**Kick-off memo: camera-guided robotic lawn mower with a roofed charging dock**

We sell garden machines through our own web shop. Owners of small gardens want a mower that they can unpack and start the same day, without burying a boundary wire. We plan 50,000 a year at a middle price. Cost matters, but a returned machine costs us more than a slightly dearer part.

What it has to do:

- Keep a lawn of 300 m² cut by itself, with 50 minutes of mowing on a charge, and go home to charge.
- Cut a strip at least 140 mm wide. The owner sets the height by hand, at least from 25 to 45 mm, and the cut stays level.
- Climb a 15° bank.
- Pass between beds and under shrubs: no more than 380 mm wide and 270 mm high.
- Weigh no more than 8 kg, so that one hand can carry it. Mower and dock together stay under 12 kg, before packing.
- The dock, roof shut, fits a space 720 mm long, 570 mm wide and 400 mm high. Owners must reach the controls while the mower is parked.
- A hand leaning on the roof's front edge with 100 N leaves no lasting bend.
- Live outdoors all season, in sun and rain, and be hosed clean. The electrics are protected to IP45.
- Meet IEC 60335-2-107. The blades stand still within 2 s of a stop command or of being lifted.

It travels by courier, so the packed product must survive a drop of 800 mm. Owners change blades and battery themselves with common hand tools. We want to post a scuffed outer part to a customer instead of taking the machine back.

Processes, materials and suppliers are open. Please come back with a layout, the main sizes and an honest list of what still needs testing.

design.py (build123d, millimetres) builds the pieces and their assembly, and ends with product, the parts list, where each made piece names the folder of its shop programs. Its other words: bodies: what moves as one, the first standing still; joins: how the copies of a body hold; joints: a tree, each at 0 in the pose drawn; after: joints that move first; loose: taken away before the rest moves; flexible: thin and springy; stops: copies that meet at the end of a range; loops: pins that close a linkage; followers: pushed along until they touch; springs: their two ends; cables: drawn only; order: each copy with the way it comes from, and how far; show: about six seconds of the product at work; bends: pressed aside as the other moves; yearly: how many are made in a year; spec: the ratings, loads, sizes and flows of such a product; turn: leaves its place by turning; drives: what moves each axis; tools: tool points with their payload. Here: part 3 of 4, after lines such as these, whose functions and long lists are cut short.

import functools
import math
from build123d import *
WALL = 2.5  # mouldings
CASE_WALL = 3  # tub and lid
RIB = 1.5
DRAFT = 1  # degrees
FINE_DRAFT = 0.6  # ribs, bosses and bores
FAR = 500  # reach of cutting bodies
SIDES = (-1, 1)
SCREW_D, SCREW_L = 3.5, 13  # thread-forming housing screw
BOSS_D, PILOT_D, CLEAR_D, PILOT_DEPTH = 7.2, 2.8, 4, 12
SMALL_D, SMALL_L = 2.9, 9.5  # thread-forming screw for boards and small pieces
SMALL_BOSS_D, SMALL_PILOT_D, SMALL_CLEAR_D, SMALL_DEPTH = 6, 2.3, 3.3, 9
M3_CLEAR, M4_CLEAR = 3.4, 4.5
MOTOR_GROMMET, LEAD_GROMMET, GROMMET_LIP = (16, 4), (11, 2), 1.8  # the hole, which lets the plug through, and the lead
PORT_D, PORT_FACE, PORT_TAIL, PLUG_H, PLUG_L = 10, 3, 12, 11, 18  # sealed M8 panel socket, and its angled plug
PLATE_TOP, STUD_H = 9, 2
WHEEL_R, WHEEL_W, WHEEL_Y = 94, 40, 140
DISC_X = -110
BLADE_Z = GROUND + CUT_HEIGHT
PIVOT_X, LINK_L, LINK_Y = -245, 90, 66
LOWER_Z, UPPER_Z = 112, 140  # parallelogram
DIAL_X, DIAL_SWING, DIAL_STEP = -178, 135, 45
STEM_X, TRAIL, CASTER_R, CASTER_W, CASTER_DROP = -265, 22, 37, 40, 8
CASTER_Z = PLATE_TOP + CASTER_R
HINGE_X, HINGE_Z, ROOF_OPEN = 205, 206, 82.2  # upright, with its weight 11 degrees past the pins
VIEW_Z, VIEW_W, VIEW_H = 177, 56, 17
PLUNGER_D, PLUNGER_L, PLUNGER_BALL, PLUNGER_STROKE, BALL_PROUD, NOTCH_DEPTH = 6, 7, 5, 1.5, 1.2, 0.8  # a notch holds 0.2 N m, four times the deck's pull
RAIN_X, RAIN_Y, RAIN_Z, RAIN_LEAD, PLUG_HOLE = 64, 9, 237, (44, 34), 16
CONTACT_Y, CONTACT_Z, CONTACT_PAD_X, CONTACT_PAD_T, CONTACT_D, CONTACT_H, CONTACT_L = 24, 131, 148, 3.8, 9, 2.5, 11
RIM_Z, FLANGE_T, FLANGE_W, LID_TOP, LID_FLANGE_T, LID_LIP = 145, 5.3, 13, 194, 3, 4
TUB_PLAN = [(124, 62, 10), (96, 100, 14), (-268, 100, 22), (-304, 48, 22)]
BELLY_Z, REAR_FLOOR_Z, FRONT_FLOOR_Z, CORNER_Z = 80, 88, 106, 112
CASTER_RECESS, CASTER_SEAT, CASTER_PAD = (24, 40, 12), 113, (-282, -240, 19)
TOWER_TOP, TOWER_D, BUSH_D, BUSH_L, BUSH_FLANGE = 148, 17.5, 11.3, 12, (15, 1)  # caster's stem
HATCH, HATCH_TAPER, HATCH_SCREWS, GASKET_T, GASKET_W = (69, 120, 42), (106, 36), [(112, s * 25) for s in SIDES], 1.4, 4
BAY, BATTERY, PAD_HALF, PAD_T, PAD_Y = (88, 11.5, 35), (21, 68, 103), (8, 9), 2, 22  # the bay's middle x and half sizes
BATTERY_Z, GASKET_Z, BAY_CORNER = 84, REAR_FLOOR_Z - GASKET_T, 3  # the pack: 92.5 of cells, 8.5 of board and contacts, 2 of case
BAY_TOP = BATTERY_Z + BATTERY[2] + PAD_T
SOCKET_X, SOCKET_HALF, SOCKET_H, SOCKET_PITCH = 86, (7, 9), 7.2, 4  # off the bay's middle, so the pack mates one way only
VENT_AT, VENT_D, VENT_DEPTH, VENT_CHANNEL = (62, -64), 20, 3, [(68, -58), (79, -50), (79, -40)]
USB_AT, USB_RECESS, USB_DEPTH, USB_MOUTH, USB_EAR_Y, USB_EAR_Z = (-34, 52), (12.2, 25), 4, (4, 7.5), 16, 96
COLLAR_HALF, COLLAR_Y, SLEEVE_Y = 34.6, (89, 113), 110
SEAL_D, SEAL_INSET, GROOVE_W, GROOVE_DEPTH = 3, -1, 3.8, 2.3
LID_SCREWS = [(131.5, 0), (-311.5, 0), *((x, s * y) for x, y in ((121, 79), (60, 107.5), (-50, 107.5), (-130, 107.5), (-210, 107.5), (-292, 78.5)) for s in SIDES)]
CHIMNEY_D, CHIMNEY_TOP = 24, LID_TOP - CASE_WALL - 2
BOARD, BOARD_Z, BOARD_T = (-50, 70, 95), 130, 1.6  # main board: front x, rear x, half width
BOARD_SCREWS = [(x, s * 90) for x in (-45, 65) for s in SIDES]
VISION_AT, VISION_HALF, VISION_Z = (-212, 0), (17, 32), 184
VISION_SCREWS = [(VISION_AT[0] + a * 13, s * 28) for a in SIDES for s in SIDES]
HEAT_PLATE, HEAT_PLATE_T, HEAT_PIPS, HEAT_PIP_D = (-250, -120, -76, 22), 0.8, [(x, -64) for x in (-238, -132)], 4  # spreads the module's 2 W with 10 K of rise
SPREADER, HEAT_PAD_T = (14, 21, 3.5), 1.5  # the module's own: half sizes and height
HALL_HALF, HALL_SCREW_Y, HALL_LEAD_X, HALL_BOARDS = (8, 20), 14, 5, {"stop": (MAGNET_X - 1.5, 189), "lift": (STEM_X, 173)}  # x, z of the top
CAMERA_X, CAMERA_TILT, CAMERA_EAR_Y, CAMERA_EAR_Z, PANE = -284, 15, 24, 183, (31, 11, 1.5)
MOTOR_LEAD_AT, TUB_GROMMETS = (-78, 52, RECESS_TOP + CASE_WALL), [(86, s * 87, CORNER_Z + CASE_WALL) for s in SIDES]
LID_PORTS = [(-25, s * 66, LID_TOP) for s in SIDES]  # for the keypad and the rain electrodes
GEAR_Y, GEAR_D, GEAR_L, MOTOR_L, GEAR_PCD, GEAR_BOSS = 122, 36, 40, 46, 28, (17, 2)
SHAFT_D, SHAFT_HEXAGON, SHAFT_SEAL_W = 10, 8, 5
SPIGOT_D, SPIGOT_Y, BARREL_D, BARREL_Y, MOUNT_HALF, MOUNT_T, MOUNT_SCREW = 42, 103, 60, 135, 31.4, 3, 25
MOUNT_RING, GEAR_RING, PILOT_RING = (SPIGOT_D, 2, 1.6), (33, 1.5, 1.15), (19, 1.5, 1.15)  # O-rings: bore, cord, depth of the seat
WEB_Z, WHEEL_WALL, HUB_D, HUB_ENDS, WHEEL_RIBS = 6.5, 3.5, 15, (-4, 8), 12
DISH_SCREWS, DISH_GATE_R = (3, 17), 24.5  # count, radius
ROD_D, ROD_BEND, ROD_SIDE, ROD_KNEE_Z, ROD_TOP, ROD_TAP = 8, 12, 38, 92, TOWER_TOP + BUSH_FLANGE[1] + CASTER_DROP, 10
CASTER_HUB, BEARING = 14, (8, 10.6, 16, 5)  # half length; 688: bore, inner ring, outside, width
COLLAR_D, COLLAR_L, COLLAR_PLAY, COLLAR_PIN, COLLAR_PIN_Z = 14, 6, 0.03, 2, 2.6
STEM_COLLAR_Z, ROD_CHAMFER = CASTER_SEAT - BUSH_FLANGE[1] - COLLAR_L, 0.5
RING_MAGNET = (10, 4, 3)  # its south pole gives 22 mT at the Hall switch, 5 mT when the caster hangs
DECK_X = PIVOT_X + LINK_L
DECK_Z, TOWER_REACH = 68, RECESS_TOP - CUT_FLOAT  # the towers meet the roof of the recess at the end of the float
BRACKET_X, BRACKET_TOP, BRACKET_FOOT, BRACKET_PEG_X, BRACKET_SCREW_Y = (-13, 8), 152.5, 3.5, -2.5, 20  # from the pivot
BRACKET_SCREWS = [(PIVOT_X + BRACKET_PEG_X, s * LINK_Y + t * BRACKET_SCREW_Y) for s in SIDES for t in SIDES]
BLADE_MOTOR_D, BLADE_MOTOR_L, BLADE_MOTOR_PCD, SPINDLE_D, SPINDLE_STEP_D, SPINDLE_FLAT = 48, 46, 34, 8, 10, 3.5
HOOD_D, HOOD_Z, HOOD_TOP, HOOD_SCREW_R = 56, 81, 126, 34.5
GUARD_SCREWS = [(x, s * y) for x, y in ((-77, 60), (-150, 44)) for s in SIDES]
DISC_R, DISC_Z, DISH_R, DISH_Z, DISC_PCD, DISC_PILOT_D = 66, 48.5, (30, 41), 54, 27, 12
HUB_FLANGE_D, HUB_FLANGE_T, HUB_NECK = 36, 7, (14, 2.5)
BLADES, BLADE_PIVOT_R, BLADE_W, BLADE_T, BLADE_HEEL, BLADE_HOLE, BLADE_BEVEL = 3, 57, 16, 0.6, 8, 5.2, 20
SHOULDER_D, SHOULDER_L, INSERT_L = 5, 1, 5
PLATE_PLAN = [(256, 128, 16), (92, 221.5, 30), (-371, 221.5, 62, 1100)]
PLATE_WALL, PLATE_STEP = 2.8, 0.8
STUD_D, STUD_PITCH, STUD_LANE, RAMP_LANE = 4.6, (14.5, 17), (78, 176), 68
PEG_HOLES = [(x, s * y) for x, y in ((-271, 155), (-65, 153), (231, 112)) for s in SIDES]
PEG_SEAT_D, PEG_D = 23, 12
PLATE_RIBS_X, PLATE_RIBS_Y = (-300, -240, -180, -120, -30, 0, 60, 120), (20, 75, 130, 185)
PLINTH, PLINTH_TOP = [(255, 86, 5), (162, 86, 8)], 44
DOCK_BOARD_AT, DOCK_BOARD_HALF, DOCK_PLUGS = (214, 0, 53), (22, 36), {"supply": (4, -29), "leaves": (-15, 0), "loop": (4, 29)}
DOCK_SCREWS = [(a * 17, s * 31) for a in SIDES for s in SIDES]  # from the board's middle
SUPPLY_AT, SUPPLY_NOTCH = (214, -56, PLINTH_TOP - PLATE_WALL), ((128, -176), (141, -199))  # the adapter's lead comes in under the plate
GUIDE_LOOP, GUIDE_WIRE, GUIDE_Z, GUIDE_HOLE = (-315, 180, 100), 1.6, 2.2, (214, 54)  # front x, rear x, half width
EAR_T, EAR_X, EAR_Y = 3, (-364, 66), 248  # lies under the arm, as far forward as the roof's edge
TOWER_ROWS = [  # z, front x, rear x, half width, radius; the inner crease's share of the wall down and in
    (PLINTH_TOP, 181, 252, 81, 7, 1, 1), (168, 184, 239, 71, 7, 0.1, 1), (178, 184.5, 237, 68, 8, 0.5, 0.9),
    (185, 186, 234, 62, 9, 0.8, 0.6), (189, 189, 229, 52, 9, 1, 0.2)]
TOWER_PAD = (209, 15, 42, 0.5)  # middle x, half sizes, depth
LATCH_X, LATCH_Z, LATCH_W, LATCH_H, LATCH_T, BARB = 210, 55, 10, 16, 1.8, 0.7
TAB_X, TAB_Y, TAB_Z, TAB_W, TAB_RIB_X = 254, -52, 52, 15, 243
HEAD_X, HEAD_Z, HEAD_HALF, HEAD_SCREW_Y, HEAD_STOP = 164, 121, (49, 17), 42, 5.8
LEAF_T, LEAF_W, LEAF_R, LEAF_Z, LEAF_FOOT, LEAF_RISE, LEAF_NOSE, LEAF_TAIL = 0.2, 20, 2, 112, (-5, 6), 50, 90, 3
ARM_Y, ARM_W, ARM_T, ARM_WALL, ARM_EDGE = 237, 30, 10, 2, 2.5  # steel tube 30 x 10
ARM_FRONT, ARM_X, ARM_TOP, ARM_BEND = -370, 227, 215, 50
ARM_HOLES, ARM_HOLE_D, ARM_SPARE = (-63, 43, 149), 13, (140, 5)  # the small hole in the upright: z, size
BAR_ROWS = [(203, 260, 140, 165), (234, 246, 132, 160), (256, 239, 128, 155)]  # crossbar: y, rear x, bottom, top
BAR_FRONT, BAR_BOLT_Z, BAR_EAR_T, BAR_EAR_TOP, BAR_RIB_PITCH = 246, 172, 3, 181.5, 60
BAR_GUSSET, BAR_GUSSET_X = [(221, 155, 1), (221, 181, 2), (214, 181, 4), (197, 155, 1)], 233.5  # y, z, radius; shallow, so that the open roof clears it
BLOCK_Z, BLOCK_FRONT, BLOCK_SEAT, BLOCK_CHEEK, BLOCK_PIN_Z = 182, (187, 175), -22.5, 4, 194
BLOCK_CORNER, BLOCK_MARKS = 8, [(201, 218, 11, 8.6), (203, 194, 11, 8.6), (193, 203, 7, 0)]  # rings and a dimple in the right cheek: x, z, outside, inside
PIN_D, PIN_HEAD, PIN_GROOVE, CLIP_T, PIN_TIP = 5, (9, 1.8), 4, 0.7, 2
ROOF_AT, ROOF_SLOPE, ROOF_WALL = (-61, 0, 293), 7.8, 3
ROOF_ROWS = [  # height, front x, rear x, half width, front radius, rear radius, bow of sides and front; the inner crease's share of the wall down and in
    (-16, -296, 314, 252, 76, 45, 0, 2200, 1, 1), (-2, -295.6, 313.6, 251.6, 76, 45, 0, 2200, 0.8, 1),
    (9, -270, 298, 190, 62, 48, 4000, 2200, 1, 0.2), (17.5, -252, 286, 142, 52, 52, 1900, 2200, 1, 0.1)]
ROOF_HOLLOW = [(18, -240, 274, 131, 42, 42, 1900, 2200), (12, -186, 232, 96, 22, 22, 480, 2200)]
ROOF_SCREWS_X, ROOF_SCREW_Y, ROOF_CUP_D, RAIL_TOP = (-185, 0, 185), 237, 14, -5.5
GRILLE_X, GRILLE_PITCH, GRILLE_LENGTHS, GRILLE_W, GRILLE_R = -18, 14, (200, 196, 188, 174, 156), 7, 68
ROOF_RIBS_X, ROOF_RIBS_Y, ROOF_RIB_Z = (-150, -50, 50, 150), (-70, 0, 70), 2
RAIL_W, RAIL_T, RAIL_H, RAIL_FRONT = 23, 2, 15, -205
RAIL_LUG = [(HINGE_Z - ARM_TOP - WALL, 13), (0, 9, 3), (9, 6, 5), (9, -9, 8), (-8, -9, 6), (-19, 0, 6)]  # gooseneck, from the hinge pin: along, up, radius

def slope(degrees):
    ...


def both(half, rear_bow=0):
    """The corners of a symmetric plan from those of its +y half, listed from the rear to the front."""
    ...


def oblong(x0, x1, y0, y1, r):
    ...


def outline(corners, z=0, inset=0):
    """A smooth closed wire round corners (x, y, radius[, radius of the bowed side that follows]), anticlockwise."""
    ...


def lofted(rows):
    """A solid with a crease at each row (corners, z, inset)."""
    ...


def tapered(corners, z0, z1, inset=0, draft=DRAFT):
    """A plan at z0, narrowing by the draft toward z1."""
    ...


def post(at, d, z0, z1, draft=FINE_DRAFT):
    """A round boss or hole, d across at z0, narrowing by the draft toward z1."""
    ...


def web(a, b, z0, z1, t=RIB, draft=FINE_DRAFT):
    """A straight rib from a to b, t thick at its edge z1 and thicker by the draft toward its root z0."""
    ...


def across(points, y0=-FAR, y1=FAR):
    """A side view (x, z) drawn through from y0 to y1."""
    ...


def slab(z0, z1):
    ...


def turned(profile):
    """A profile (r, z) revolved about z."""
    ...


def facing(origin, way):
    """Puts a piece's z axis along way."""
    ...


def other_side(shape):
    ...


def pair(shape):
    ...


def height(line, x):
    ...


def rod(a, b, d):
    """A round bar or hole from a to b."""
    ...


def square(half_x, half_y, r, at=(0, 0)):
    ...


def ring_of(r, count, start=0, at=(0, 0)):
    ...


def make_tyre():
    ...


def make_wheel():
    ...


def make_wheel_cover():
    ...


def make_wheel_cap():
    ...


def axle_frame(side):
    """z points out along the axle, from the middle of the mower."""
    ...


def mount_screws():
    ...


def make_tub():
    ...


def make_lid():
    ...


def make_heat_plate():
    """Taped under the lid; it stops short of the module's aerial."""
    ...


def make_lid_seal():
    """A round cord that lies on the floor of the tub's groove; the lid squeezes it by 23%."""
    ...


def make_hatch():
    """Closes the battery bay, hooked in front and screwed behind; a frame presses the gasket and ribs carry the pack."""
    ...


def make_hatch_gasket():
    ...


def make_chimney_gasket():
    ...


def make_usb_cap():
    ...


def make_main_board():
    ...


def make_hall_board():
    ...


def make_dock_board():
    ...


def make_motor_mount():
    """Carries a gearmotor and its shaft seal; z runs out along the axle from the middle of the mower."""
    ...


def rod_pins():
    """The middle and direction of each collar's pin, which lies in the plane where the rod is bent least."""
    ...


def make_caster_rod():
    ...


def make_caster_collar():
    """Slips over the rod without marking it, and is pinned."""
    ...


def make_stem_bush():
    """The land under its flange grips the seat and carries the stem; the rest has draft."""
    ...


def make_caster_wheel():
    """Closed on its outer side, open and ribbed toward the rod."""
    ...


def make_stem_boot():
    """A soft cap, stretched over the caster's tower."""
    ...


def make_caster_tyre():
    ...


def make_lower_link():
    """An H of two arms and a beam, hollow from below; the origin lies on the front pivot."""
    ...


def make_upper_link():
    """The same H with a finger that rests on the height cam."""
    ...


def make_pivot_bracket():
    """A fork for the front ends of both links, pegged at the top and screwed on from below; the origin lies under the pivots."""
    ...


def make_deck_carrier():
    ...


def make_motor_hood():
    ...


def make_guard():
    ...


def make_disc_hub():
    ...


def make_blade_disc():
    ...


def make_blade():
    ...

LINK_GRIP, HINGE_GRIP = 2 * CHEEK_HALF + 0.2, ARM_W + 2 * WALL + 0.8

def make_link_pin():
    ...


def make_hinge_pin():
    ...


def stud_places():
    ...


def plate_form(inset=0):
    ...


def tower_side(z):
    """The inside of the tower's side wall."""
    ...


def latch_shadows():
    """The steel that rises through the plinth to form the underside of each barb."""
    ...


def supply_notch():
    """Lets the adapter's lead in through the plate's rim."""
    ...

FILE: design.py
def tab_hole(d=SMALL_CLEAR_D, start=TOWER_ROWS[0][2] - 0.5):
    return rod((start, TAB_Y, TAB_Z), (320, TAB_Y, TAB_Z), d)


def make_dock_plate():
    back = TOWER_ROWS[0][2]
    with BuildPart() as plate:
        add(plate_form())
        add(pair(tapered(oblong(*EAR_X, PLATE_PLAN[1][1] - 42, EAR_Y, 6), 0, EAR_T)))  # they fill the plate's round front corners too
        # hollow from below, with ribs and the pegs' sleeves left standing
        ribs = [web((x, -230), (x, 230), 12, 0) for x in PLATE_RIBS_X] + [web((-390, s * y), (150, s * y), 12, 0) for y in PLATE_RIBS_Y for s in SIDES]
        add(plate_form(PLATE_WALL).cut(*ribs, *(post(at, PEG_SEAT_D + 5, 0, 14, -8) for at in PEG_HOLES)), mode=Mode.SUBTRACT)
        add([hole for at in PEG_HOLES for hole in (post(at, PEG_SEAT_D, PLATE_WALL + 0.6, 14, -8), post(at, PEG_D, 0, 4))], mode=Mode.SUBTRACT)
        add([turned([(0, 0), (4.5, 0), (2.2, 2.3), (2.2, 4), (0, 4)]).moved(Location((x, s * ARM_Y, 0))) for x in ARM_HOLES[:2] for s in SIDES], mode=Mode.SUBTRACT)
        # on the plinth: a lip that places the tower, two latches and the screw tab
        lip = both([(back, TOWER_ROWS[0][3], TOWER_ROWS[0][4]), (TOWER_ROWS[0][1], TOWER_ROWS[0][3], TOWER_ROWS[0][4])])
        frame = tapered(lip, PLINTH_TOP - 1, PLINTH_TOP + 3, WALL + 0.5, 6) - tapered(lip, PLINTH_TOP - 2, PLINTH_TOP + 4, WALL + 2.8, -DRAFT)
        add(frame - Solid.make_box(2 * LATCH_W, 200, 60, Plane((LATCH_X - LATCH_W, -100, 0))))
        y = tower_side(LATCH_Z + 3) - 0.2
        with BuildSketch(Plane.YZ.offset(LATCH_X)) as hook:
            Polygon((y - LATCH_T - 0.9, PLINTH_TOP - 1), (y, PLINTH_TOP - 1), (y, LATCH_Z), (tower_side(LATCH_Z) + BARB, LATCH_Z), (tower_side(LATCH_Z) + BARB, LATCH_Z + 0.8),
                    (y - 0.6, LATCH_Z + 7), (y - LATCH_T, LATCH_Z + 7), align=None)
            mirror(about=Plane.YZ)
        extrude(hook.sketch, amount=LATCH_W / 2 - 1, both=True)
        with BuildSketch(Plane.YZ.offset(back)):
            with Locations((TAB_Y, TAB_Z)):
                Circle(TAB_W / 2)
                Rectangle(TAB_W, TAB_Z - PLINTH_TOP + 1, align=(Align.CENTER, Align.MAX))
        add(extrude(amount=3, mode=Mode.PRIVATE) & tapered(oblong(back + 0.05, TAB_X, TAB_Y - TAB_W, TAB_Y + TAB_W, 0.5), PLINTH_TOP - 1, TAB_Z + TAB_W, draft=0.5))
        add([cut for a in SIDES for cut in pair(tapered(square(0.6, 2, 0.4, (LATCH_X + a * 1.6, y + 1.5)), LATCH_Z + 1.6, LATCH_Z + 8, draft=-DRAFT))], mode=Mode.SUBTRACT)
        add([*latch_shadows(), tab_hole()], mode=Mode.SUBTRACT)
        # bosses for the board, holes for the supply socket and the guide wire, and notches for that wire and the adapter's lead
        bosses, board_z = [(DOCK_BOARD_AT[0] + u, v) for u, v in DOCK_SCREWS], DOCK_BOARD_AT[2]
        add([post(at, SMALL_BOSS_D, board_z, PLINTH_TOP - 1, -FINE_DRAFT) for at in bosses])
        add([post(at, SMALL_PILOT_D, board_z, board_z - SMALL_DEPTH) for at in bosses], mode=Mode.SUBTRACT)
        add([post(at, d, PLINTH_TOP, PLINTH_TOP - PLATE_WALL, 0) for at, d in ((SUPPLY_AT, PORT_D + 0.2), (GUIDE_HOLE, 10))], mode=Mode.SUBTRACT)
        loop, top = oblong(*GUIDE_LOOP[:2], -GUIDE_LOOP[2], GUIDE_LOOP[2], 10), GUIDE_Z + GUIDE_WIRE / 2 + 0.2
        add([tapered(loop, top, -1, -GUIDE_WIRE / 2, -DRAFT) - tapered(loop, top + 0.1, -2, GUIDE_WIRE / 2), supply_notch()], mode=Mode.SUBTRACT)
        add([post(p, STUD_D + 0.6, p[2] - 0.8, p[2] + STUD_H, 18) for p in stud_places()])
    return plate.part


def tower_form(inset=0):
    """Straight sides and a rounded top."""
    rings = [outline(both([(rear, half, r), (front, half, r)]), z - inset * down, inset * inward) for z, front, rear, half, r, down, inward in TOWER_ROWS]
    return Solid.make_loft(rings[:2], ruled=True) + Solid.make_loft(rings[1:])


def tower_front(z):
    return height([row[:2] for row in TOWER_ROWS], z)


def tower_holes():
    """What the side cores form, by the way they draw out."""
    window = facing((LATCH_X, 0, LATCH_Z + LATCH_H / 2 - 0.1), (0, 1, 0)) * tapered(square(LATCH_W / 2, LATCH_H / 2, 1), 74, 140, draft=-FINE_DRAFT)
    front = [rod((tower_front(CONTACT_Z) + 3.5, s * CONTACT_Y, CONTACT_Z), (120, s * CONTACT_Y, CONTACT_Z), 7) for s in SIDES]
    return {"-X": front, "+X": [tab_hole(SMALL_PILOT_D - 0.1, TOWER_ROWS[0][2] - 4.5)], "+Y": [window], "-Y": [other_side(window)]}


def make_tower():
    x, a, b, depth = TOWER_PAD
    bosses = [facing((0, s * HEAD_SCREW_Y, HEAD_Z), (1, 0, 0)) for s in SIDES]
    with BuildPart() as tower:
        add(tower_form())
        add(tapered(oblong(TOWER_ROWS[0][2] - 4, TOWER_ROWS[0][2] + 0.05, TAB_Y - 5, TAB_Y + 5, 1), PLINTH_TOP, TAB_Z + 5, draft=0.5))
        add([boss * post((0, 0), BOSS_D, tower_front(HEAD_Z) + 1, HEAD_X + WALL) for boss in bosses])
        port = [web((TAB_RIB_X, y), (260, y), 120, TAB_Z - 4, RIB, 0.5) for y in (TAB_Y + s * (SMALL_PILOT_D + RIB) / 2 for s in SIDES)]
        add(tower_form(WALL).cut(*port), mode=Mode.SUBTRACT)  # the screw runs on between two ribs
        add(tapered(square(a, b, 4, (x, 0)), TOWER_ROWS[-1][0] - depth, 200, draft=-30), mode=Mode.SUBTRACT)
        add([boss * post((0, 0), PILOT_D, HEAD_X + WALL, tower_front(HEAD_Z)) for boss in bosses], mode=Mode.SUBTRACT)
        add([hole for holes in tower_holes().values() for hole in holes], mode=Mode.SUBTRACT)
    return tower.part


def make_contact_head():
    """A cup on the tower's front; z points to the mower from the cup's face, and y down."""
    depth, low = tower_front(HEAD_Z - HEAD_HALF[1]) - HEAD_X - 0.1, HEAD_Z - LEAF_Z
    with BuildPart() as head:
        add(tapered(square(*HEAD_HALF, 4), -depth, 0, draft=2))
        add(tapered(square(*HEAD_HALF, 4), -depth - 1, -WALL, WALL - 0.3, 2), mode=Mode.SUBTRACT)
        add([web((x, low + 5), (x, low - 5), -1, 1.5) for x in (s * CONTACT_Y + t * (LEAF_W / 2 + 1) for s in SIDES for t in SIDES)])  # keep the leaves straight
        add(web((-10, HEAD_HALF[1] - 2.5), (10, HEAD_HALF[1] - 2.5), -1, HEAD_STOP, 2))  # the bumper meets this before the leaves are overbent
        add([post((s * x, y), d, 0, -WALL, 0) for x, y, d in ((CONTACT_Y, low, M3_CLEAR), (HEAD_SCREW_Y, 0, CLEAR_D)) for s in SIDES], mode=Mode.SUBTRACT)
    return head.part


def leaf_arm():
    """Length of the leaf's straight arm, so that its nose meets the mower's charging stud."""
    reach, rise = HEAD_X - CONTACT_PAD_X - CONTACT_H, math.radians(LEAF_RISE)
    return (reach - LEAF_T - (2 * LEAF_R + LEAF_T) * (1 - math.cos(rise))) / math.sin(rise)


def make_contact_leaf():
    with BuildPart() as leaf:
        with BuildSketch(Plane.XZ):
            with BuildLine():
                foot = Line((LEAF_FOOT[0], LEAF_T / 2), (LEAF_FOOT[1], LEAF_T / 2))
                knee = JernArc(foot @ 1, foot % 1, LEAF_R + LEAF_T / 2, LEAF_RISE)
                arm = PolarLine(knee @ 1, leaf_arm(), LEAF_RISE)
                nose = JernArc(arm @ 1, arm % 1, LEAF_R + LEAF_T / 2, -LEAF_NOSE)
                PolarLine(nose @ 1, LEAF_TAIL, LEAF_RISE - LEAF_NOSE)
            trace(line_width=LEAF_T)
        extrude(amount=LEAF_W / 2, both=True)
        Cylinder(M3_CLEAR / 2, 2, mode=Mode.SUBTRACT)
    return leaf.part


def arm_holes():
    """Place, direction, size and depth of each hole in a roof arm."""
    top, back = EAR_T + ARM_T, ARM_X + ARM_T / 2
    holes = [((x, 0, top), (0, 0, -1), ARM_HOLE_D, ARM_T / 2) for x in ARM_HOLES] + [((x, 0, EAR_T), (0, 0, 1), d, ARM_T / 2) for x, d in zip(ARM_HOLES, (M4_CLEAR, M4_CLEAR, 8))]
    holes += [((back - ARM_T, 0, BAR_BOLT_Z), (1, 0, 0), ARM_HOLE_D, ARM_T / 2), ((back, 0, BAR_BOLT_Z), (-1, 0, 0), M4_CLEAR, ARM_T / 2)]
    return holes + [((back - ARM_T, 0, ARM_SPARE[0]), (1, 0, 0), ARM_SPARE[1], ARM_T / 2), ((ARM_X, ARM_W / 2, BLOCK_PIN_Z), (0, -1, 0), PIN_D + 0.2, ARM_W + 2)]

def make_roof_arm():
    z = EAR_T + ARM_T / 2
    with BuildPart() as arm:
        with BuildLine(Plane.XZ):
            FilletPolyline((ARM_FRONT, z), (ARM_X, z), (ARM_X, ARM_TOP), radius=ARM_BEND)
        with BuildSketch(Plane((ARM_FRONT, 0, z), x_dir=(0, 1, 0), z_dir=(1, 0, 0))):
            RectangleRounded(ARM_W, ARM_T, ARM_EDGE)
            RectangleRounded(ARM_W - 2 * ARM_WALL, ARM_T - 2 * ARM_WALL, ARM_EDGE - ARM_WALL, mode=Mode.SUBTRACT)
        sweep()
        add([rod(at, tuple(Vector(at) + Vector(way) * depth), d) for at, way, d, depth in arm_holes()], mode=Mode.SUBTRACT)
    return arm.part


def bar_form(inset=0):
    rows, run = [(-y, *rest) for y, *rest in reversed(BAR_ROWS)] + BAR_ROWS, 40
    lean, rings = run * slope(DRAFT), []
    for y, x, z0, z1 in rows:
        end = math.copysign(abs(y) == BAR_ROWS[-1][0], y)
        rear, front = y - end * inset, y + end * (lean - inset)
        rings.append(Wire.make_polygon([(x - run, front, z0 + inset - lean), (x - inset, rear, z0 + inset), (x - inset, rear, z1 - inset), (x - run, front, z1 - inset + lean)]))
    return Solid.make_loft(rings, ruled=True)


def bar_edge():
    """What lies ahead of the crossbar, the arms included."""
    inner, outer, back = ARM_Y - ARM_W / 2 - 0.3, ARM_Y + ARM_W / 2 + 0.3, ARM_X + ARM_T / 2
    half = [(BAR_FRONT, 170), (back - 8, inner - 5), (back - 8, inner - 0.5), (back, inner), (back, outer), (back - 8, outer + 0.5), (back - 8, 300), (150, 300)]
    return Solid.extrude(Face(Wire.make_polygon([(x, y, 90) for x, y in half + [(x, -y) for x, y in reversed(half)]])), (0, 0, 130))


def make_crossbar():
    back, upright = ARM_X + ARM_T / 2, facing((0, 0, 0), (1, 0, 0))
    with BuildPart() as bar:
        add(bar_form())
        add(pair(upright * tapered(oblong(ARM_Y - 18.5, ARM_Y + 18.5, BAR_ROWS[-1][3] - 3, BAR_EAR_TOP, 1), back - 10, back + BAR_EAR_T)))
        gusset = lambda inset: upright * tapered(BAR_GUSSET, BAR_GUSSET_X - inset, back - 10, inset, -DRAFT)
        add(pair(gusset(0)))
        add(pair(gusset(WALL)), mode=Mode.SUBTRACT)
        ribs = [upright * web((k * BAR_RIB_PITCH, 120), (k * BAR_RIB_PITCH, 180), 260, 230) for k in range(-3, 4)]
        add(bar_form(WALL).cut(*ribs), mode=Mode.SUBTRACT)
        add([bar_edge(), *(rod((back - 1, s * ARM_Y, BAR_BOLT_Z), (back + 4, s * ARM_Y, BAR_BOLT_Z), M4_CLEAR) for s in SIDES)], mode=Mode.SUBTRACT)
    return bar.part


def roof_frame():
    return Pos(ROOF_AT) * Rot(0, ROOF_SLOPE, 0)


def roof_plane():
    return Plane(roof_frame())


def block_holes():
    return [rod((x, -25, z), (x, 60, z), PIN_D + 0.2) for x, z in ((HINGE_X, HINGE_Z), (ARM_X, BLOCK_PIN_Z))]


def block_marks():
    """The side core's pins for the marks in the right cheek."""
    return [rod((x, ARM_W / 2 + WALL - 0.5, z), (x, 60, z), d) for x, z, d, _ in BLOCK_MARKS]


def block_front(shift=0):
    """All that lies ahead of the hinge block's leaning front, which curves in at its foot."""
    (x0, x1), rise = BLOCK_FRONT, 55
    side = Face(outline([(x0, BLOCK_Z - 1, BLOCK_CORNER), (FAR, BLOCK_Z - 1, 5), (FAR, BLOCK_Z + 2 * rise, 5), (2 * x1 - x0, BLOCK_Z + 2 * rise, 5)], inset=shift))
    ahead = across([(100, BLOCK_Z - rise), (x0 + BLOCK_CORNER - 2, BLOCK_Z - rise), (x0 + BLOCK_CORNER - 2, BLOCK_Z + 1.5 * rise), (100, BLOCK_Z + 1.5 * rise)], -40, 40)
    return ahead - Solid.extrude(Plane.XZ.offset(50) * side, (0, 100, 0))


def make_hinge_block():
    """A sleeve on the arm's end and a box for the rail's lugs; the shut roof rests on the box's front wall."""
    half, sleeve_front, cap = ARM_W / 2 + WALL + 0.3, ARM_X - ARM_T / 2 - WALL - 0.2, ARM_TOP + WALL
    with BuildPart() as block:
        add(tapered(oblong(160, sleeve_front + 1, -half, half, 1), BLOCK_Z, 245, draft=0.5))
        guides = [web((HINGE_X + a * 5, s * (RAIL_W / 2 + 0.45)), (HINGE_X + a * 5, s * (half - 1)), BLOCK_Z - 2, HINGE_Z + 12, RIB, 0.5) for a in SIDES for s in SIDES]
        add(tapered(oblong(160, sleeve_front, BLOCK_CHEEK - half, half - BLOCK_CHEEK, 1), BLOCK_Z - 1, 246, draft=-0.5).cut(block_front(3), *guides), mode=Mode.SUBTRACT)
        add([block_front(), roof_frame() * slab(BLOCK_SEAT, 50), across([(sleeve_front, cap), (208, 236), (208, 260), (240, 260), (240, cap)])], mode=Mode.SUBTRACT)
        add(tapered(oblong(sleeve_front, ARM_X + ARM_T / 2 + WALL + 0.2, -half, half, 1), BLOCK_Z, cap, draft=0.5))
        add(tapered(square(ARM_T / 2 + 0.15, ARM_W / 2 + 0.15, 1.5, (ARM_X, 0)), ARM_TOP, BLOCK_Z - 1, draft=-0.5), mode=Mode.SUBTRACT)
        islands = [rod((x, -60, z), (x, 60, z), d) for x, z, _, d in BLOCK_MARKS if d]
        add(block_holes() + [mark.cut(*islands) for mark in block_marks()], mode=Mode.SUBTRACT)
    return block.part


def rail_side():
    """One flange of a roof rail in the roof's frame: its corners (x, height, radius) from front to rear, and the hinge pin."""
    pin = (roof_frame().inverse() * Pos(HINGE_X, 0, HINGE_Z)).position
    x, h, edge = round(pin.X, 2), round(pin.Z, 2), RAIL_TOP - RAIL_H
    lug = [(x + a, h + b, *r) for a, b, *r in reversed(RAIL_LUG[1:])] + [(x + RAIL_LUG[0][0], h + RAIL_LUG[0][1], 2)]
    return [(RAIL_FRONT, edge, 2), (x - 60, edge, 4), (x - 48, BLOCK_SEAT, 4), (x - 29.5, BLOCK_SEAT, 1.5), *lug], (x, h)


def make_roof_rail():
    corners, pin = rail_side()
    rear = corners[-1][0]
    with BuildPart() as rail:
        with BuildSketch(Plane.YZ):
            with Locations((0, RAIL_TOP)):
                RectangleRounded(RAIL_W, 100, 2 * RAIL_T, align=(Align.CENTER, Align.MAX))
            with Locations((0, RAIL_TOP - RAIL_T)):
                RectangleRounded(RAIL_W - 2 * RAIL_T, 100, RAIL_T, align=(Align.CENTER, Align.MAX), mode=Mode.SUBTRACT)
        extrude(amount=400, both=True)
        side = Face(outline([*corners, (rear, 0, 1), (RAIL_FRONT, 0, 1)]))
        add(Solid.extrude(Plane.XZ.offset(RAIL_W) * side, (0, 2 * RAIL_W, 0)), mode=Mode.INTERSECT)
        add([rod((pin[0], -RAIL_W, pin[1]), (pin[0], RAIL_W, pin[1]), PIN_D + 0.2), *(post((x, 0), M4_CLEAR, 0, RAIL_TOP - 2, 0) for x in ROOF_SCREWS_X)], mode=Mode.SUBTRACT)
    return rail.part


def roof_form(inset=0):
    plan = lambda front, rear, half, r0, r1, bow, nose: both([(rear, half, r1, bow), (front, half, r0, nose)])
    skin = lofted([(plan(*row), h - inset * down, inset * inward) for h, *row, down, inward in ROOF_ROWS])
    return skin - lofted([(plan(*row), h - inset, -0.1 * inset) for h, *row in ROOF_HOLLOW])


def make_roof():
    floor, screws = ROOF_HOLLOW[1][0], [(x, s * ROOF_SCREW_Y) for x in ROOF_SCREWS_X for s in SIDES]
    with BuildPart() as roof:
        add(roof_form())
        ribs = [web((x, -215), (x, 215), 20, ROOF_RIB_Z) for x in ROOF_RIBS_X] + [web((-290, y), (305, y), 20, ROOF_RIB_Z) for y in ROOF_RIBS_Y]
        add(roof_form(ROOF_WALL).cut(*ribs, *(post(at, ROOF_CUP_D + 4.4, RAIL_TOP, 5, -3) for at in screws)), mode=Mode.SUBTRACT)
        add([hole for at in screws for hole in (post(at, ROOF_CUP_D, RAIL_TOP + ROOF_WALL, 8, -3), post(at, M4_CLEAR + 1, RAIL_TOP - 1, 0, 0))], mode=Mode.SUBTRACT)
        # fluting on the crown, deeper within a circle
        flutes = []
        for k, length in enumerate(GRILLE_LENGTHS):
            y, w = (k + 0.5) * GRILLE_PITCH, GRILLE_W / 2
            lens = [(GRILLE_X + u * length, y + v * w, 0.5) for u, v in ((0.5, -0.2), (0.5, 0.2), (0.3, 1), (-0.3, 1), (-0.5, 0.2), (-0.5, -0.2), (-0.3, -1), (0.3, -1))]
            core = square(math.sqrt(GRILLE_R**2 - y**2), w - 1.2, 2, (GRILLE_X, y))
            flutes += pair(tapered(lens, floor - 0.5, floor + 1, draft=0) + tapered(core, floor - 1.1, floor + 1, draft=0))
        add(flutes, mode=Mode.SUBTRACT)
    return roof.part


# ================================================================ bought parts
def make_screw(d, length, head_d, head_h, point=0.0):
    """A pan head with a cross recess; with a point it forms its own thread."""
    tip = [(0.1 * d, -length), (d / 2, point - length)] if point else [(0.39 * d, -length), (d / 2, 0.12 * d - length)]
    with BuildPart() as screw:
        add(turned([(0, -length), *tip, (d / 2, 0), (head_d / 2, 0), (head_d / 2, 0.55 * head_h), (0.33 * head_d, head_h), (0, head_h)]))
        with Locations((0, 0, head_h)):
            Box(0.55 * head_d, 0.2 * d, head_h, mode=Mode.SUBTRACT)
            Box(0.2 * d, 0.55 * head_d, head_h, mode=Mode.SUBTRACT)
    return screw.part


def make_socket_screw(profile, key_af, top):
    with BuildPart() as screw:
        add(turned(profile))
        with BuildSketch(Plane.XY.offset(top)):
            RegularPolygon(key_af / 2, 6, major_radius=False)
        extrude(amount=-1.6, mode=Mode.SUBTRACT)
    return screw.part


def make_nut(d, af, high, collar=0):
    """With a collar it is a nylon-insert nut."""
    with BuildPart() as nut:
        with BuildSketch():
            RegularPolygon(af / 2, 6, major_radius=False)
        extrude(amount=high)
        if collar:
            add(post((0, 0), 0.94 * af, high, high + collar, 15))
        add(post((0, 0), d, 0, high + collar, 0), mode=Mode.SUBTRACT)
    return nut.part


def make_ring(bore, outside, high):
    with BuildPart() as ring:
        add(turned([(bore / 2, 0), (outside / 2, 0), (outside / 2, high), (bore / 2, high)]) if bore else post((0, 0), outside, 0, high, 0))
    return ring.part


def make_insert():
    with BuildPart() as insert:
        add(turned([(2, 0), (2.5, 0), (2.5, -INSERT_L), (2, -INSERT_L)]))
    return insert.part


def make_e_clip():
    with BuildPart() as clip:
        with BuildSketch():
            Circle(4.5)
            Circle(PIN_GROOVE / 2, mode=Mode.SUBTRACT)
            with Locations((4, 0)):
                Rectangle(8, 0.84 * PIN_GROOVE, mode=Mode.SUBTRACT)
        extrude(amount=CLIP_T)
    return clip.part


def make_o_ring(bore, cord):
    with BuildPart() as ring:
        Torus((bore + cord) / 2, cord / 2)
    return ring.part


def make_grommet(hole, lead):
    """Slit to go over its lead; the hole squeezes its waist by an eighth of the rubber, which shuts the slit."""
    bore, r, barb, under_side = lead / 2, hole / 2 + 2, hole / 2 + 1.2, -CASE_WALL
    waist = hole / 2 + (hole - lead) / 14
    with BuildPart() as grommet:
        add(turned([(bore, GROMMET_LIP), (r - 1, GROMMET_LIP), (r, 0), (waist, 0), (waist, under_side), (barb, under_side), (barb - 1.7, under_side - 3), (bore, under_side - 3)]))
    return grommet.part


def make_shaft_seal():
    r, outer, w = SHAFT_D / 2, GEAR_BOSS[0] / 2 + 0.1, SHAFT_SEAL_W  # its rubber coat is oversize
    with BuildPart() as seal:
        add(turned([(outer, 0), (outer, w), (r + 0.8, w), (r, 0.3 * w), (r + 0.8, 0.1 * w), (r + 1.6, 0.2 * w), (r + 1.6, 0.7 * w), (outer - 1, 0.7 * w), (outer - 1, 0)]))
    return seal.part


def make_gearmotor():
    """Gearbox and brushless motor; z = 0 is the gearbox's face."""
    r, (boss, high), end = GEAR_D / 2, GEAR_BOSS, -GEAR_L - MOTOR_L
    with BuildPart() as motor:
        add(turned([(0, end), (r - 1.5, end), (r - 0.2, end + 1.5), (r - 0.2, -GEAR_L - 1), (r - 1, -GEAR_L - 1), (r - 1, -GEAR_L), (r, -GEAR_L), (r, -0.2), (r - 0.2, 0),
                    (boss / 2 - 0.05, 0), (boss / 2 - 0.05, high), (SHAFT_D / 2 + 0.05, high), (SHAFT_D / 2 + 0.05, -16), (0, -16)]))
        add([post(at, 3, 0, -7, 0) for at in ring_of(GEAR_PCD / 2, 4, 45)], mode=Mode.SUBTRACT)
    return motor.part


SHAFT_END = WHEEL_Y + HUB_ENDS[1] - GEAR_Y  # the wheel's washer seats on the shaft, not on plastic


def make_gearmotor_shaft():
    with BuildPart() as shaft:
        add(turned([(0, -16), (SHAFT_D / 2, -16), (SHAFT_D / 2, SHAFT_END - 1.2), (SHAFT_D / 2 - 1.2, SHAFT_END), (2, SHAFT_END), (2, SHAFT_END - 12), (0, SHAFT_END - 12)]))
        with BuildSketch(Plane.XY.offset(WHEEL_Y + HUB_ENDS[0] - GEAR_Y)):
            Circle(SHAFT_D)
            RegularPolygon(SHAFT_HEXAGON / 2, 6, major_radius=False, mode=Mode.SUBTRACT)
        extrude(amount=SHAFT_END, mode=Mode.SUBTRACT)
    return shaft.part


def make_blade_motor():
    """z = 0 is the motor's face; it stands on it."""
    r, bore = BLADE_MOTOR_D / 2, SPINDLE_STEP_D / 2 + 0.05
    with BuildPart() as motor:
        add(turned([(bore, -2), (9, -2), (9, 0), (r - 0.5, 0), (r, 0.5), (r, BLADE_MOTOR_L - 2), (r - 2, BLADE_MOTOR_L), (0, BLADE_MOTOR_L), (0, 36), (bore, 36)]))
        add([post(at, 3, 0, 7, 0) for at in ring_of(BLADE_MOTOR_PCD / 2, 4, 45)], mode=Mode.SUBTRACT)
    return motor.part


def make_blade_motor_shaft():
    """The hub seats on its shoulder."""
    end, shoulder, r = DISH_Z - DECK_Z - WALL, DISH_Z + HUB_FLANGE_T + HUB_NECK[1] - DECK_Z, SPINDLE_D / 2
    with BuildPart() as shaft:
        add(turned([(0, end), (r - 0.4, end), (r, end + 0.4), (r, shoulder), (SPINDLE_STEP_D / 2, shoulder), (SPINDLE_STEP_D / 2, 36), (0, 36)]))
        with Locations((0, -SPINDLE_FLAT - 2, end + 3)):
            Box(SPINDLE_D, 4, 6, align=(Align.CENTER, Align.CENTER, Align.MIN), mode=Mode.SUBTRACT)
    return shaft.part


def make_blade_screw():
    """z = 0 is the end of the shoulder; the thread points to -z."""
    return make_socket_screw([(0, 0.2 - INSERT_L), (2, 0.2 - INSERT_L), (2, 0), (SHOULDER_D / 2, 0), (SHOULDER_D / 2, SHOULDER_L), (5, SHOULDER_L), (5, SHOULDER_L + 1.2),
                              (3.5, SHOULDER_L + 2.2), (0, SHOULDER_L + 2.2)], 2.5, SHOULDER_L + 2.2)


def make_battery():
    with BuildPart() as pack:
        with BuildSketch(Plane.XZ):
            with Locations((0, BATTERY[2] / 2)):
                RectangleRounded(BATTERY[0], BATTERY[2], 6)
        extrude(amount=BATTERY[1] / 2, both=True)
        with Locations(*((SOCKET_X - BAY[0], k * SOCKET_PITCH, BATTERY[2]) for k in (-1, 0, 1))):  # sprung contacts: minus, thermistor, plus
            Box(7, 0.8, 13, mode=Mode.SUBTRACT)
    return pack.part


def make_battery_socket():
    """Three blades that the pack slides onto; z = 0 is the underside of the bay's roof. It floats between tub and lid."""
    (a, b), neck = SOCKET_HALF, 0.5 - PAD_T
    with BuildPart() as socket:
        add(tapered(square(a + 2, b + 2, 2), CASE_WALL, CASE_WALL + SOCKET_H, draft=0))
        add(tapered(square(a - 0.2, b - 0.2, 3), neck, CASE_WALL, draft=0))
        with Locations(*((0, k * SOCKET_PITCH, neck) for k in (-1, 0, 1))):
            Box(6, 0.8, 6, align=(Align.CENTER, Align.CENTER, Align.MAX))
    return socket.part


def make_battery_pad():
    with BuildPart() as pad:
        with BuildSketch():
            RectangleRounded(2 * PAD_HALF[0], 2 * PAD_HALF[1], 2)
        extrude(amount=PAD_T + 1)
    return pad.part


def make_camera():
    """A camera in its bracket; z = 0 is the top of the bracket's ears, and the lens looks along -x."""
    eye = Pos(0, 0, VIEW_Z - CAMERA_EAR_Z + 3.5) * Rot(0, -CAMERA_TILT, 0)
    with BuildPart() as camera:
        add(tapered(square(4.5, CAMERA_EAR_Y + 4.5, 4), 0, -1.6, draft=0))
        add(eye * tapered(square(5, 16, 2), -11, 8, draft=0))
        add(eye * rod((0, 0, 0), (-14, 0, 0), 13))
        add([post((0, s * CAMERA_EAR_Y), SMALL_CLEAR_D, 1, -3, 0) for s in SIDES], mode=Mode.SUBTRACT)
    return camera.part


def make_pane():
    with BuildPart() as pane:
        add(tapered(square(*PANE[:2], 3), 0, PANE[2], draft=0))
    return pane.part


def make_vision_module():
    with BuildPart() as module:
        add(tapered(square(*VISION_HALF, 2), 0, BOARD_T, draft=0))
        add(tapered(square(*SPREADER[:2], 1), BOARD_T, BOARD_T + SPREADER[2], draft=0))  # heat spreader
        add([post((x - VISION_AT[0], y), SMALL_CLEAR_D, 0, BOARD_T, 0) for x, y in VISION_SCREWS], mode=Mode.SUBTRACT)
    return module.part


def make_heat_pad():
    with BuildPart() as pad:
        Box(2 * SPREADER[0] - 2, 2 * SPREADER[1] - 2, HEAT_PAD_T, align=(Align.CENTER, Align.CENTER, Align.MIN))
    return pad.part


def make_usb_socket():
    ears = USB_EAR_Z - BELLY_Z - USB_DEPTH - CASE_WALL
    with BuildPart() as socket:
        add(tapered(square(6, 10, 2), 0, 20, draft=0))
        add(tapered(square(4.5, USB_EAR_Y + 4.5, 4), ears, ears + 2, draft=0))
        add([tapered(square(2.6, 6.3, 0.5), 0, 9, draft=0), *(post((0, s * USB_EAR_Y), SMALL_CLEAR_D, ears, ears + 2, 0) for s in SIDES)], mode=Mode.SUBTRACT)  # USB type A
    return socket.part


def make_plunger():
    """A smooth ball plunger; z = 0 is its nose."""
    r, ball = PLUNGER_D / 2, PLUNGER_BALL / 2 + 0.05
    with BuildPart() as plunger:
        add(turned([(0, -PLUNGER_L), (r, -PLUNGER_L), (r, 0), (ball - 0.25, 0), (ball, -0.7), (ball, 0.6 - PLUNGER_L), (0, 0.6 - PLUNGER_L)]))
    return plunger.part


def make_plunger_ball():
    with BuildPart() as ball:
        Sphere(PLUNGER_BALL / 2, rotation=(90, 0, 0))
    return ball.part


TERMINAL_T, TERMINAL_L, WAVE_T = 0.6, 14, 0.5


def make_ring_terminal(d):
    with BuildPart() as terminal:
        with BuildSketch():
            Circle(d / 2 + 1.8)
            Rectangle(TERMINAL_L - 5, 3, align=(Align.MIN, Align.CENTER))
            Circle(d / 2 + 0.15, mode=Mode.SUBTRACT)
        extrude(amount=TERMINAL_T)
        add(rod((TERMINAL_L - 7, 0, 1.9), (TERMINAL_L, 0, 1.9), 3.4))
    return terminal.part


def make_port():
    """A sealed M8 panel socket; z = 0 is the seat of its flange, which has a rubber ring."""
    r = PORT_D / 2
    with BuildPart() as port:
        add(turned([(0, -PORT_TAIL), (r, -PORT_TAIL), (r, 0), (r + 1.5, 0), (r + 1.5, PORT_FACE), (4, PORT_FACE), (4, PORT_FACE - 7), (2.7, PORT_FACE - 7), (2.7, PORT_FACE - 0.5), (0, PORT_FACE - 0.5)]))
    return port.part


def make_port_plug():
    """Its keyed nose is pushed into the socket, tight on a rubber lip; z = 0 is the socket's face, and the lead leaves along x."""
    with BuildPart() as plug:
        add(turned([(2.8, -6.5), (3.6, -6.5), (4.02, -6), (4.02, 0), (5, 0), (5, PLUG_H + 3.5), (4, PLUG_H + 4.5), (0, PLUG_H + 4.5), (0, 0), (2.8, 0)]))
        add(rod((0, 0, PLUG_H), (PLUG_L, 0, PLUG_H), 6.5))
    return plug.part


def make_spring_pin():
    with BuildPart() as pin:
        Cylinder(COLLAR_PIN / 2, COLLAR_D)
        chamfer(pin.edges().filter_by(GeomType.CIRCLE), 0.2)
        Cylinder(COLLAR_PIN / 2 - 0.4, COLLAR_D, mode=Mode.SUBTRACT)
        with Locations((0, -COLLAR_PIN / 2, 0)):
            Box(0.24, COLLAR_PIN, COLLAR_D, mode=Mode.SUBTRACT)
    return pin.part


def make_tube_plug():
    with BuildPart() as plug:
        add(tapered(square(ARM_W / 2, ARM_T / 2, ARM_EDGE), 0, 2, draft=0))
        add(tapered(square(ARM_W / 2, ARM_T / 2, ARM_EDGE), 0, -10, ARM_WALL - 0.03, 0))
        add(tapered(square(ARM_W / 2, ARM_T / 2, ARM_EDGE), 0, -10, ARM_WALL + 1.2, 0), mode=Mode.SUBTRACT)
    return plug.part


# ================================================================ assembly
UP, DOWN, FORE, AFT = (0, 0, 1), (0, 0, -1), (-1, 0, 0), (1, 0, 0)
FLIP = Rot(180, 0, 0)
LINK_PINS = [(x, s, z) for x in (PIVOT_X, DECK_X) for s in SIDES for z in (LOWER_Z, UPPER_Z)]
ROOF_PINS = [(x, s, z) for x, z in ((ARM_X, BLOCK_PIN_Z), (HINGE_X, HINGE_Z)) for s in SIDES]
BLADE_ANGLES = [360 * k / BLADES for k in range(BLADES)]
BLADE_SEAT = BLADE_Z + SHOULDER_L - 0.2

if __name__ == "__main__":
    screw, small_screw = make_screw(SCREW_D, SCREW_L, 6.6, 2.9, 2.8), make_screw(SMALL_D, SMALL_L, 5.5, 2.41, 2.32)
    m3x8, m3x10, m4x12 = make_screw(3, 8, 5.6, 2.4), make_screw(3, 10, 5.6, 2.4), make_screw(4, 12, 8, 3.1)
    button = {n: make_socket_screw([(0, -n), (1.55, -n), (2, 0.48 - n), (2, 0), (3.8, 0), (3.8, 0.33), (3.45, 0.88), (1.55, 2.2), (0, 2.2)], 2.5, 2.2) for n in (8, 12, 20)}
    sunk_screw = make_socket_screw([(0, -12), (1.6, -12), (2, -11.6), (2, -2.48), (4.48, 0), (0, 0)], 2.5, 0)
    set_screw = make_socket_screw([(0, -12), (1.55, -12), (2, -11.5), (2, 0), (0, 0)], 2, 0)
    nut3, nut4, wave3, wave4 = make_nut(3, 5.5, 2.4, 1.6), make_nut(4, 7, 3.2, 1.8), make_ring(3.2, 7, WAVE_T), make_ring(4.3, 9, WAVE_T)
    clip, motor_grommet, lead_grommet = make_e_clip(), make_grommet(*MOTOR_GROMMET), make_grommet(*LEAD_GROMMET)
    terminal3, terminal4, large_washer = make_ring_terminal(3), make_ring_terminal(4), make_ring(4.3, 12, 1)
    inner_ring, outer_ring = make_ring(*BEARING[:2], BEARING[3]), make_ring(BEARING[1], *BEARING[2:])
    arm, block, rail, leaf, hinge_pin, link_pin = make_roof_arm(), make_hinge_block(), make_roof_rail(), make_contact_leaf(), make_hinge_pin(), make_link_pin()
    mount, gearmotor, gear_shaft, bracket, blade = make_motor_mount(), make_gearmotor(), make_gearmotor_shaft(), make_pivot_bracket(), make_blade()
    wheel, tyre, wheel_cover, wheel_cap, hall_board = make_wheel(), make_tyre(), make_wheel_cover(), make_wheel_cap(), make_hall_board()
    port, port_nut, port_plug = make_port(), make_nut(PORT_D, 12, 2.5), make_port_plug()

    head, supply, ports = facing((HEAD_X, 0, HEAD_Z), FORE), Pos(SUPPLY_AT) * FLIP, [Pos(at) for at in LID_PORTS]
    leaves = [head * Pos(s * CONTACT_Y, HEAD_Z - LEAF_Z, 0) * Rot(0, 0, -90) for s in SIDES]
    roof_pins = [facing((x, s * (ARM_Y + HINGE_GRIP / 2), z), (0, s, 0)) for x, s, z in ROOF_PINS]
    roof_screws = [roof_frame() * Pos(x, s * ROOF_SCREW_Y, RAIL_TOP) for s in SIDES for x in ROOF_SCREWS_X]
    link_pins = [facing((x, s * (LINK_Y + LINK_GRIP / 2), z), (0, s, 0)) for x, s, z in LINK_PINS]
    axles, hubs = [axle_frame(s) for s in SIDES], [axle_frame(s) * Pos(0, 0, WHEEL_Y) for s in SIDES]
    stem, spindle, dial, caster = Pos(STEM_X, 0, 0), Pos(DISC_X, 0, 0), Pos(DIAL_X, 0, 0), facing((STEM_X - TRAIL, 0, CASTER_Z), (0, -1, 0))
    races = [caster * Pos(0, 0, z) for z in (-CASTER_HUB, CASTER_HUB - BEARING[3])]
    pivots = [spindle * Rot(0, 0, a) * Pos(BLADE_PIVOT_R, 0, 0) for a in BLADE_ANGLES]
    studs = [facing((CONTACT_PAD_X, s * CONTACT_Y, CONTACT_Z), AFT) * Rot(0, 0, 90 - 90 * s) for s in SIDES]
    electrodes = [Pos(RAIN_X, s * RAIN_Y, RAIN_Z) for s in SIDES]
    collars = [stem * Pos(0, 0, STEM_COLLAR_Z), caster * Pos(0, 0, -CASTER_HUB - COLLAR_L) * Rot(0, 0, 90)]

    assembly = Compound(children=[
        Location() * make_dock_plate(),  # Dock plate
        Location() * make_tower(),  # Tower
        facing((TAB_X - 0.05, TAB_Y, TAB_Z), AFT) * small_screw,  # Tower screw
        supply * port,  # Supply socket
        supply * Pos(0, 0, -PLATE_WALL) * FLIP * port_nut,  # Supply nut
        Pos(DOCK_BOARD_AT) * make_dock_board(),  # Dock board
        *[Pos(DOCK_BOARD_AT) * Pos(*at, BOARD_T) * small_screw for at in DOCK_SCREWS],  # Dock screw
        head * make_contact_head(),  # Contact head
        *[head * Pos(s * HEAD_SCREW_Y, 0, 0) * screw for s in SIDES],  # Head screw
        *[place * leaf for place in leaves],  # Contact leaf
        *[place * Pos(0, 0, LEAF_T) * m3x10 for place in leaves],  # Leaf screw
        *[place * Pos(0, 0, -WALL) * FLIP * terminal3 for place in leaves],  # Leaf terminal
        *[place * Pos(0, 0, -WALL - TERMINAL_T) * FLIP * wave3 for place in leaves],  # Leaf washer
        *[place * Pos(0, 0, -WALL - TERMINAL_T - WAVE_T) * FLIP * nut3 for place in leaves],  # Leaf nut
        *[Pos(0, s * ARM_Y, 0) * arm for s in SIDES],  # Roof arm
        *[facing((ARM_FRONT, s * ARM_Y, EAR_T + ARM_T / 2), FORE) * make_tube_plug() for s in SIDES],  # Tube plug
        *[Pos(x, s * ARM_Y, 0) * FLIP * sunk_screw for s in SIDES for x in ARM_HOLES[:2]],  # Arm screw
        *[Pos(x, s * ARM_Y, EAR_T + ARM_WALL) * nut4 for s in SIDES for x in ARM_HOLES[:2]],  # Arm nut
        Location() * make_crossbar(),  # Crossbar
        *[facing((ARM_X + ARM_T / 2 + BAR_EAR_T, s * ARM_Y, BAR_BOLT_Z), AFT) * button[12] for s in SIDES],  # Crossbar screw
        *[facing((ARM_X + ARM_T / 2 - ARM_WALL, s * ARM_Y, BAR_BOLT_Z), FORE) * nut4 for s in SIDES],  # Crossbar nut
        *[Pos(0, s * ARM_Y, 0) * block for s in SIDES],  # Hinge block
        *[place * hinge_pin for place in roof_pins],  # Hinge pin
        *[place * Pos(0, 0, -HINGE_GRIP - CLIP_T) * clip for place in roof_pins],  # Hinge clip
        *[roof_frame() * Pos(0, s * ROOF_SCREW_Y, 0) * rail for s in SIDES],  # Roof rail
        roof_frame() * make_roof(),  # Roof
        *[place * Pos(0, 0, ROOF_WALL) * button[20] for place in roof_screws],  # Roof screw
        *[place * Pos(0, 0, -RAIL_T) * FLIP * nut4 for place in roof_screws],  # Roof nut

        Location() * make_tub(),  # Tub
        Pos(0, 0, RIM_Z - GROOVE_DEPTH) * make_lid_seal(),  # Lid seal
        Location() * make_lid(),  # Lid
        *[Pos(*at, RIM_Z - FLANGE_T) * FLIP * screw for at in LID_SCREWS],  # Lid screw
        *[Pos(at) * lead_grommet for at in TUB_GROMMETS],  # Lead grommet
        ports[0] * port,  # Keypad socket
        ports[1] * port,  # Rain socket
        *[place * Pos(0, 0, -CASE_WALL) * FLIP * port_nut for place in ports],  # Socket nut
        ports[0] * Pos(0, 0, PORT_FACE) * Rot(0, 0, 180) * port_plug,  # Keypad plug
        ports[1] * Pos(0, 0, PORT_FACE) * Rot(0, 0, 180) * port_plug,  # Rain plug
        *[Pos(at) * motor_grommet for at in (MOTOR_LEAD_AT, (DISC_X, 0, HOOD_TOP))],  # Motor grommet
        dial * Pos(0, 0, CHIMNEY_TOP) * make_chimney_gasket(),  # Chimney gasket
        Pos(*VENT_AT, REAR_FLOOR_Z + VENT_DEPTH + CASE_WALL) * make_ring(0, 12, 0.3),  # Breather
        Pos(*USB_AT, BELLY_Z + USB_DEPTH + CASE_WALL) * make_usb_socket(),  # USB socket
        *[Pos(USB_AT[0], USB_AT[1] + s * USB_EAR_Y, USB_EAR_Z + 2) * small_screw for s in SIDES],  # USB screw
        Pos(*USB_AT, BELLY_Z + USB_DEPTH) * make_usb_cap(),  # USB cap
        Pos(BAY[0], 0, BATTERY_Z) * make_battery(),  # Battery
        Pos(SOCKET_X, 0, BAY_TOP) * make_battery_socket(),  # Battery socket
        *[Pos(BAY[0], s * PAD_Y, BAY_TOP) * FLIP * make_battery_pad() for s in SIDES],  # Battery pad
        Pos(BAY[0], 0, GASKET_Z) * make_hatch_gasket(),  # Hatch gasket
        Location() * make_hatch(),  # Hatch
        *[Pos(*at, REAR_FLOOR_Z - WALL) * FLIP * screw for at in HATCH_SCREWS],  # Hatch screw
        Pos(0, 0, BOARD_Z) * make_main_board(),  # Main board
        *[Pos(*at, BOARD_Z + BOARD_T) * small_screw for at in BOARD_SCREWS],  # Board screw
        Pos(*VISION_AT, VISION_Z) * make_vision_module(),  # Vision module
        *[Pos(*at, VISION_Z + BOARD_T) * small_screw for at in VISION_SCREWS],  # Vision screw
        Pos(*VISION_AT, VISION_Z + BOARD_T + SPREADER[2]) * make_heat_pad(),  # Heat pad
        Pos(0, 0, LID_TOP - CASE_WALL - HEAT_PLATE_T) * make_heat_plate(),  # Heat plate
        Pos(HALL_BOARDS["stop"][0], 0, HALL_BOARDS["stop"][1] - BOARD_T) * hall_board,  # Hall board-1
        Pos(HALL_BOARDS["lift"][0], 0, HALL_BOARDS["lift"][1]) * FLIP * hall_board,  # Hall board-2
        *[Pos(x, s * HALL_SCREW_Y, z - BOARD_T) * FLIP * small_screw for x, z in HALL_BOARDS.values() for s in SIDES],  # Hall screw
        Pos(CAMERA_X, 0, CAMERA_EAR_Z) * make_camera(),  # Camera
        *[Pos(CAMERA_X, s * CAMERA_EAR_Y, CAMERA_EAR_Z - BOARD_T) * FLIP * small_screw for s in SIDES],  # Camera screw
        facing((TUB_PLAN[-1][0] + 1.2, 0, VIEW_Z), FORE) * make_pane(),  # Pane

        *[axle * mount for axle in axles],  # Motor mount
        *[axle * Pos(0, 0, SLEEVE_Y - MOUNT_RING[2] / 2) * make_o_ring(*MOUNT_RING[:2]) for axle in axles],  # Mount ring
        *[axle * Pos(0, 0, GEAR_Y + GEAR_RING[2] / 2) * make_o_ring(*GEAR_RING[:2]) for axle in axles],  # Gearbox ring
        *[axle * Pos(0, 0, GEAR_Y + PILOT_RING[2] / 2) * make_o_ring(*PILOT_RING[:2]) for axle in axles],  # Pilot ring

        *[axle * Pos(*at, SLEEVE_Y + MOUNT_T) * screw for axle in axles for at in mount_screws()],  # Mount screw
        *[axle * Pos(0, 0, GEAR_Y) * gearmotor for axle in axles],  # Gearmotor
        *[axle * Pos(0, 0, GEAR_Y) * gear_shaft for axle in axles],  # Gearmotor shaft
        *[axle * Pos(*at, GEAR_Y + MOUNT_T) * m3x8 for axle in axles for at in ring_of(GEAR_PCD / 2, 4, 45)],  # Gearbox screw, thread lock
        *[axle * Pos(0, 0, GEAR_Y + GEAR_BOSS[1] + 0.5) * make_shaft_seal() for axle in axles],  # Shaft seal
        *[hub * wheel for hub in hubs],  # Wheel
        *[hub * tyre for hub in hubs],  # Tyre
        *[hub * Pos(0, 0, HUB_ENDS[1]) * large_washer for hub in hubs],  # Wheel washer
        *[hub * Pos(0, 0, HUB_ENDS[1] + 1) * button[12] for hub in hubs],  # Wheel screw, thread lock
        *[hub * wheel_cover for hub in hubs],  # Wheel cover
        *[hub * Pos(*at, WEB_Z + WALL) * small_screw for hub in hubs for at in ring_of(DISH_SCREWS[1], DISH_SCREWS[0], 15)],  # Cover screw
        *[hub * wheel_cap for hub in hubs],  # Wheel cap

        *[stem * place * make_stem_bush() for place in (Pos(0, 0, CASTER_SEAT) * FLIP, Pos(0, 0, TOWER_TOP))],  # Stem bush
        stem * make_caster_rod(),  # Caster rod
        *[place * make_caster_collar() for place in collars],  # Caster collar
        *[stem * facing(at, way) * make_spring_pin() for at, way in rod_pins()],  # Collar pin
        stem * Pos(0, 0, ROD_TOP) * large_washer,  # Stem washer
        stem * Pos(0, 0, ROD_TOP + 1) * make_ring(RING_MAGNET[1], RING_MAGNET[0], RING_MAGNET[2]),  # Lift magnet
        stem * Pos(0, 0, ROD_TOP + 1 + RING_MAGNET[2]) * m4x12,  # Stem screw, thread lock
        stem * make_stem_boot(),  # Stem boot
        *[place * inner_ring for place in races],  # Bearing inner ring
        *[place * outer_ring for place in races],  # Bearing outer ring
        caster * make_caster_wheel(),  # Caster wheel
        caster * make_caster_tyre(),  # Caster tyre
        caster * Pos(0, 0, CASTER_HUB) * make_ring(5.3, 10, 1),  # Axle washer
        caster * Pos(0, 0, CASTER_HUB + 1) * button[8],  # Axle screw, thread lock

        *[Pos(PIVOT_X, s * LINK_Y, 0) * bracket for s in SIDES],  # Pivot bracket
        *[Pos(*at, FRONT_FLOOR_Z - BRACKET_FOOT) * FLIP * screw for at in BRACKET_SCREWS],  # Bracket screw
        Pos(PIVOT_X, 0, LOWER_Z) * make_lower_link(),  # Lower link
        Pos(PIVOT_X, 0, UPPER_Z) * make_upper_link(),  # Upper link
        *[place * link_pin for place in link_pins],  # Link pin
        *[place * Pos(0, 0, -LINK_GRIP - CLIP_T) * clip for place in link_pins],  # Link clip
        Location() * make_deck_carrier(),  # Deck carrier
        spindle * Pos(0, 0, DECK_Z + WALL) * make_blade_motor(),  # Blade motor
        spindle * Pos(0, 0, DECK_Z + WALL) * make_blade_motor_shaft(),  # Blade motor shaft
        *[spindle * Pos(*at, DECK_Z) * FLIP * m3x8 for at in ring_of(BLADE_MOTOR_PCD / 2, 4, 45)],  # Motor screw, thread lock
        spindle * make_motor_hood(),  # Motor hood
        *[spindle * Pos(*at, HOOD_Z + 2) * small_screw for at in ring_of(HOOD_SCREW_R, 3)],  # Hood screw
        Location() * make_guard(),  # Guard
        *[Pos(*at, DECK_Z - WALL) * FLIP * screw for at in GUARD_SCREWS],  # Guard screw
        spindle * Pos(0, 0, DISH_Z + WALL) * make_disc_hub(),  # Disc hub
        facing((DISC_X, -SPINDLE_FLAT - 12, DISH_Z + WALL + HUB_FLANGE_T / 2), (0, -1, 0)) * set_screw,  # Set screw, thread lock
        spindle * make_blade_disc(),  # Blade disc
        *[spindle * Pos(*at, DISH_Z) * FLIP * button[8] for at in ring_of(DISC_PCD / 2, 3, 90)],  # Disc screw, thread lock
        *[place * Pos(0, 0, BLADE_SEAT) * FLIP * make_insert() for place in pivots],  # Blade insert
        *[place * Pos(0, 0, BLADE_Z) * blade for place in pivots],  # Blade
